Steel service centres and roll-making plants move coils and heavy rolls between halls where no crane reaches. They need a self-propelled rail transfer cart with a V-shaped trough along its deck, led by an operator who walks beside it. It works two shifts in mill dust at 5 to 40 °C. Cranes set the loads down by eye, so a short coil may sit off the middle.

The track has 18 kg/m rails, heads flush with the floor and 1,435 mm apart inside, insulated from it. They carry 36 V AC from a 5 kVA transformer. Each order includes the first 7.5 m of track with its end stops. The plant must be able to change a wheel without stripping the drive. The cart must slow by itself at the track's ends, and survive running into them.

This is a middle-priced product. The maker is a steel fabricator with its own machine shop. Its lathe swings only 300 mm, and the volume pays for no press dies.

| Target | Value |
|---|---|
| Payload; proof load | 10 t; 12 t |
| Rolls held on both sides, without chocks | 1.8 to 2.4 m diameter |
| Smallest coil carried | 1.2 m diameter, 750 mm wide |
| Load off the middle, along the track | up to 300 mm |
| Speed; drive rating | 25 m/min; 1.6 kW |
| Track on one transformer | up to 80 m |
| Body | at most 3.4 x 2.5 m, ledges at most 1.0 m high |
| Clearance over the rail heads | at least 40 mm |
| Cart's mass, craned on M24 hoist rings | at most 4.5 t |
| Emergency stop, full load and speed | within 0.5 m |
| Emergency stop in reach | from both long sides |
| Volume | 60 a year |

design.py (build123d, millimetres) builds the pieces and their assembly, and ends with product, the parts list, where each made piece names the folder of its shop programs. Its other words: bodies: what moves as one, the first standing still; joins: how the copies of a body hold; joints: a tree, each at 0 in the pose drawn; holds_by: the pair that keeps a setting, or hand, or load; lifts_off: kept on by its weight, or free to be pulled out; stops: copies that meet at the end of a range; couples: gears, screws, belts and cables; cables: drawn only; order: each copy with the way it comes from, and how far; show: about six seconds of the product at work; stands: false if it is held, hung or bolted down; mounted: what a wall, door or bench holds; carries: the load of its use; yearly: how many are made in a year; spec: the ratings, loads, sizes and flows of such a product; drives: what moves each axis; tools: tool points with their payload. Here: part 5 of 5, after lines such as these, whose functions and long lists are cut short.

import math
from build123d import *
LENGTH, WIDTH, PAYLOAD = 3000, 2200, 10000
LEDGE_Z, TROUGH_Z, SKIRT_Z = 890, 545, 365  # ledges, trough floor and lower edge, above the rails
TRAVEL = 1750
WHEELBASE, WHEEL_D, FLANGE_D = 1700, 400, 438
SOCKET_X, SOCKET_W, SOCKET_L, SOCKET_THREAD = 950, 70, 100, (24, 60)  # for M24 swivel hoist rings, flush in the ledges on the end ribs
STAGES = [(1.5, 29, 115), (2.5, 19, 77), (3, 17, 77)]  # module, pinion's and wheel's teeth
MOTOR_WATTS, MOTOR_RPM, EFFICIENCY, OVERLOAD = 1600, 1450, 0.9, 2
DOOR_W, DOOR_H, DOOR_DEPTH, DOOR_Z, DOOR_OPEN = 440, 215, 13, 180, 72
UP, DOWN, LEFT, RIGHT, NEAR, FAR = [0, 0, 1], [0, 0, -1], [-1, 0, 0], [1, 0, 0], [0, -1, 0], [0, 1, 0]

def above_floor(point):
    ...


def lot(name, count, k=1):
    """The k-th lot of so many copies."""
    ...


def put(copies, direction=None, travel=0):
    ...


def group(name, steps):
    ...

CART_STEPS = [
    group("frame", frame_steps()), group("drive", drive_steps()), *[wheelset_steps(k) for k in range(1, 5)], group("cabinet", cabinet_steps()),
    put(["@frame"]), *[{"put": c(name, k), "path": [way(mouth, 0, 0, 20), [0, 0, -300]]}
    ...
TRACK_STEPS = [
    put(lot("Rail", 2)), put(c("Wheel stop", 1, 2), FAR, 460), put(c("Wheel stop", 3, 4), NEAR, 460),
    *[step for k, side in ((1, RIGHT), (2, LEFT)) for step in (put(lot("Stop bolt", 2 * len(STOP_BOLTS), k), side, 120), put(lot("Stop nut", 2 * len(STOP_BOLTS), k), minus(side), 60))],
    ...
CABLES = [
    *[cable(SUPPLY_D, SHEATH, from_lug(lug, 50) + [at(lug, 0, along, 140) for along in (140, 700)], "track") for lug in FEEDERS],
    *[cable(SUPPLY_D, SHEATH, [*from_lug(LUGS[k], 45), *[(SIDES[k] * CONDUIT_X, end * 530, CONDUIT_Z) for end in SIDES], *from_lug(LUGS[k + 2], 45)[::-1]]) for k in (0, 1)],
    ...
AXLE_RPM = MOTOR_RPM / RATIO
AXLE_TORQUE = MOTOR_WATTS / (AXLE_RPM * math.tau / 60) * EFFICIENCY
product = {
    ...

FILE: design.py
    "stops": [{"joint": "travel", "at": TRAVEL, "between": ["End plate-2", "Buffer-1"]}, {"joint": "travel", "at": -TRAVEL, "between": ["End plate-1", "Buffer-3"]},
              {"joint": "door", "at": -DOOR_OPEN, "between": ["Door-1", "Cabinet body-1"]}],
    "couples": [
        *[{"follows": name, "drive": "travel", "friction": True, "between": [f"Wheel rim-{k}", f"Rail-{2 - k % 2}"]} for name, k in (("driven axle", 1), ("near idle wheel", 3), ("far idle wheel", 4))],
        *[{"follows": fast, "drive": slow, "ratio": -wheel / pinion, "between": pair} for (m, pinion, wheel), fast, slow, pair in zip(
            STAGES[::-1], ("third shaft", "second shaft", "rotor"), ("driven axle", "third shaft", "second shaft"),
            (["Third shaft-1", "Output wheel-1"], ["Second shaft-1", "Second wheel-1"], ["Motor pinion-1", "First wheel-1"]))],
    ],
    "drives": [{"joint": "travel", "by": ["Motor stator-1", "Motor rotor-1"], "rated": round(AXLE_TORQUE * 2000 / WHEEL_D), "peak": round(OVERLOAD * AXLE_TORQUE * 2000 / WHEEL_D),
                "speed": round(AXLE_RPM * math.pi * WHEEL_D / 60), "brake": True}],
    "tools": [{"on": "Floor lining-1", "at": above_floor((0, 0, TROUGH_Z)), "payload_kg": PAYLOAD}],
    "cables": CABLES,
    "order": [*TRACK_STEPS, group("cart", CART_STEPS), put(["@cart"], UP, 400)],
    "show": [{"move": {"door": -DOOR_OPEN}, "seconds": 1}, {"move": {"latch": 90}, "seconds": 0.4}, {"light": True, "seconds": 0.3},
             {"move": {"travel": 1000}, "seconds": 2.4}, {"move": {"travel": -900}, "seconds": 4.6}],
    "carries": [{"on": ["Floor lining-1", *lot("Shoulder lining", 2)], "newtons": PAYLOAD * 9.81}],
    "stands": False, "mounted": lot("Rail", 2),
    # The mass is an estimate: 3800 kg for the cart, and 450 kg for the rails and stops.
    "spec": {"grams": 4250000, "volts": 36, "watts": MOTOR_WATTS, "mates": [[socket, f"M{SOCKET_THREAD[0]}"] for socket in lot("Lifting socket", 4)]},
}
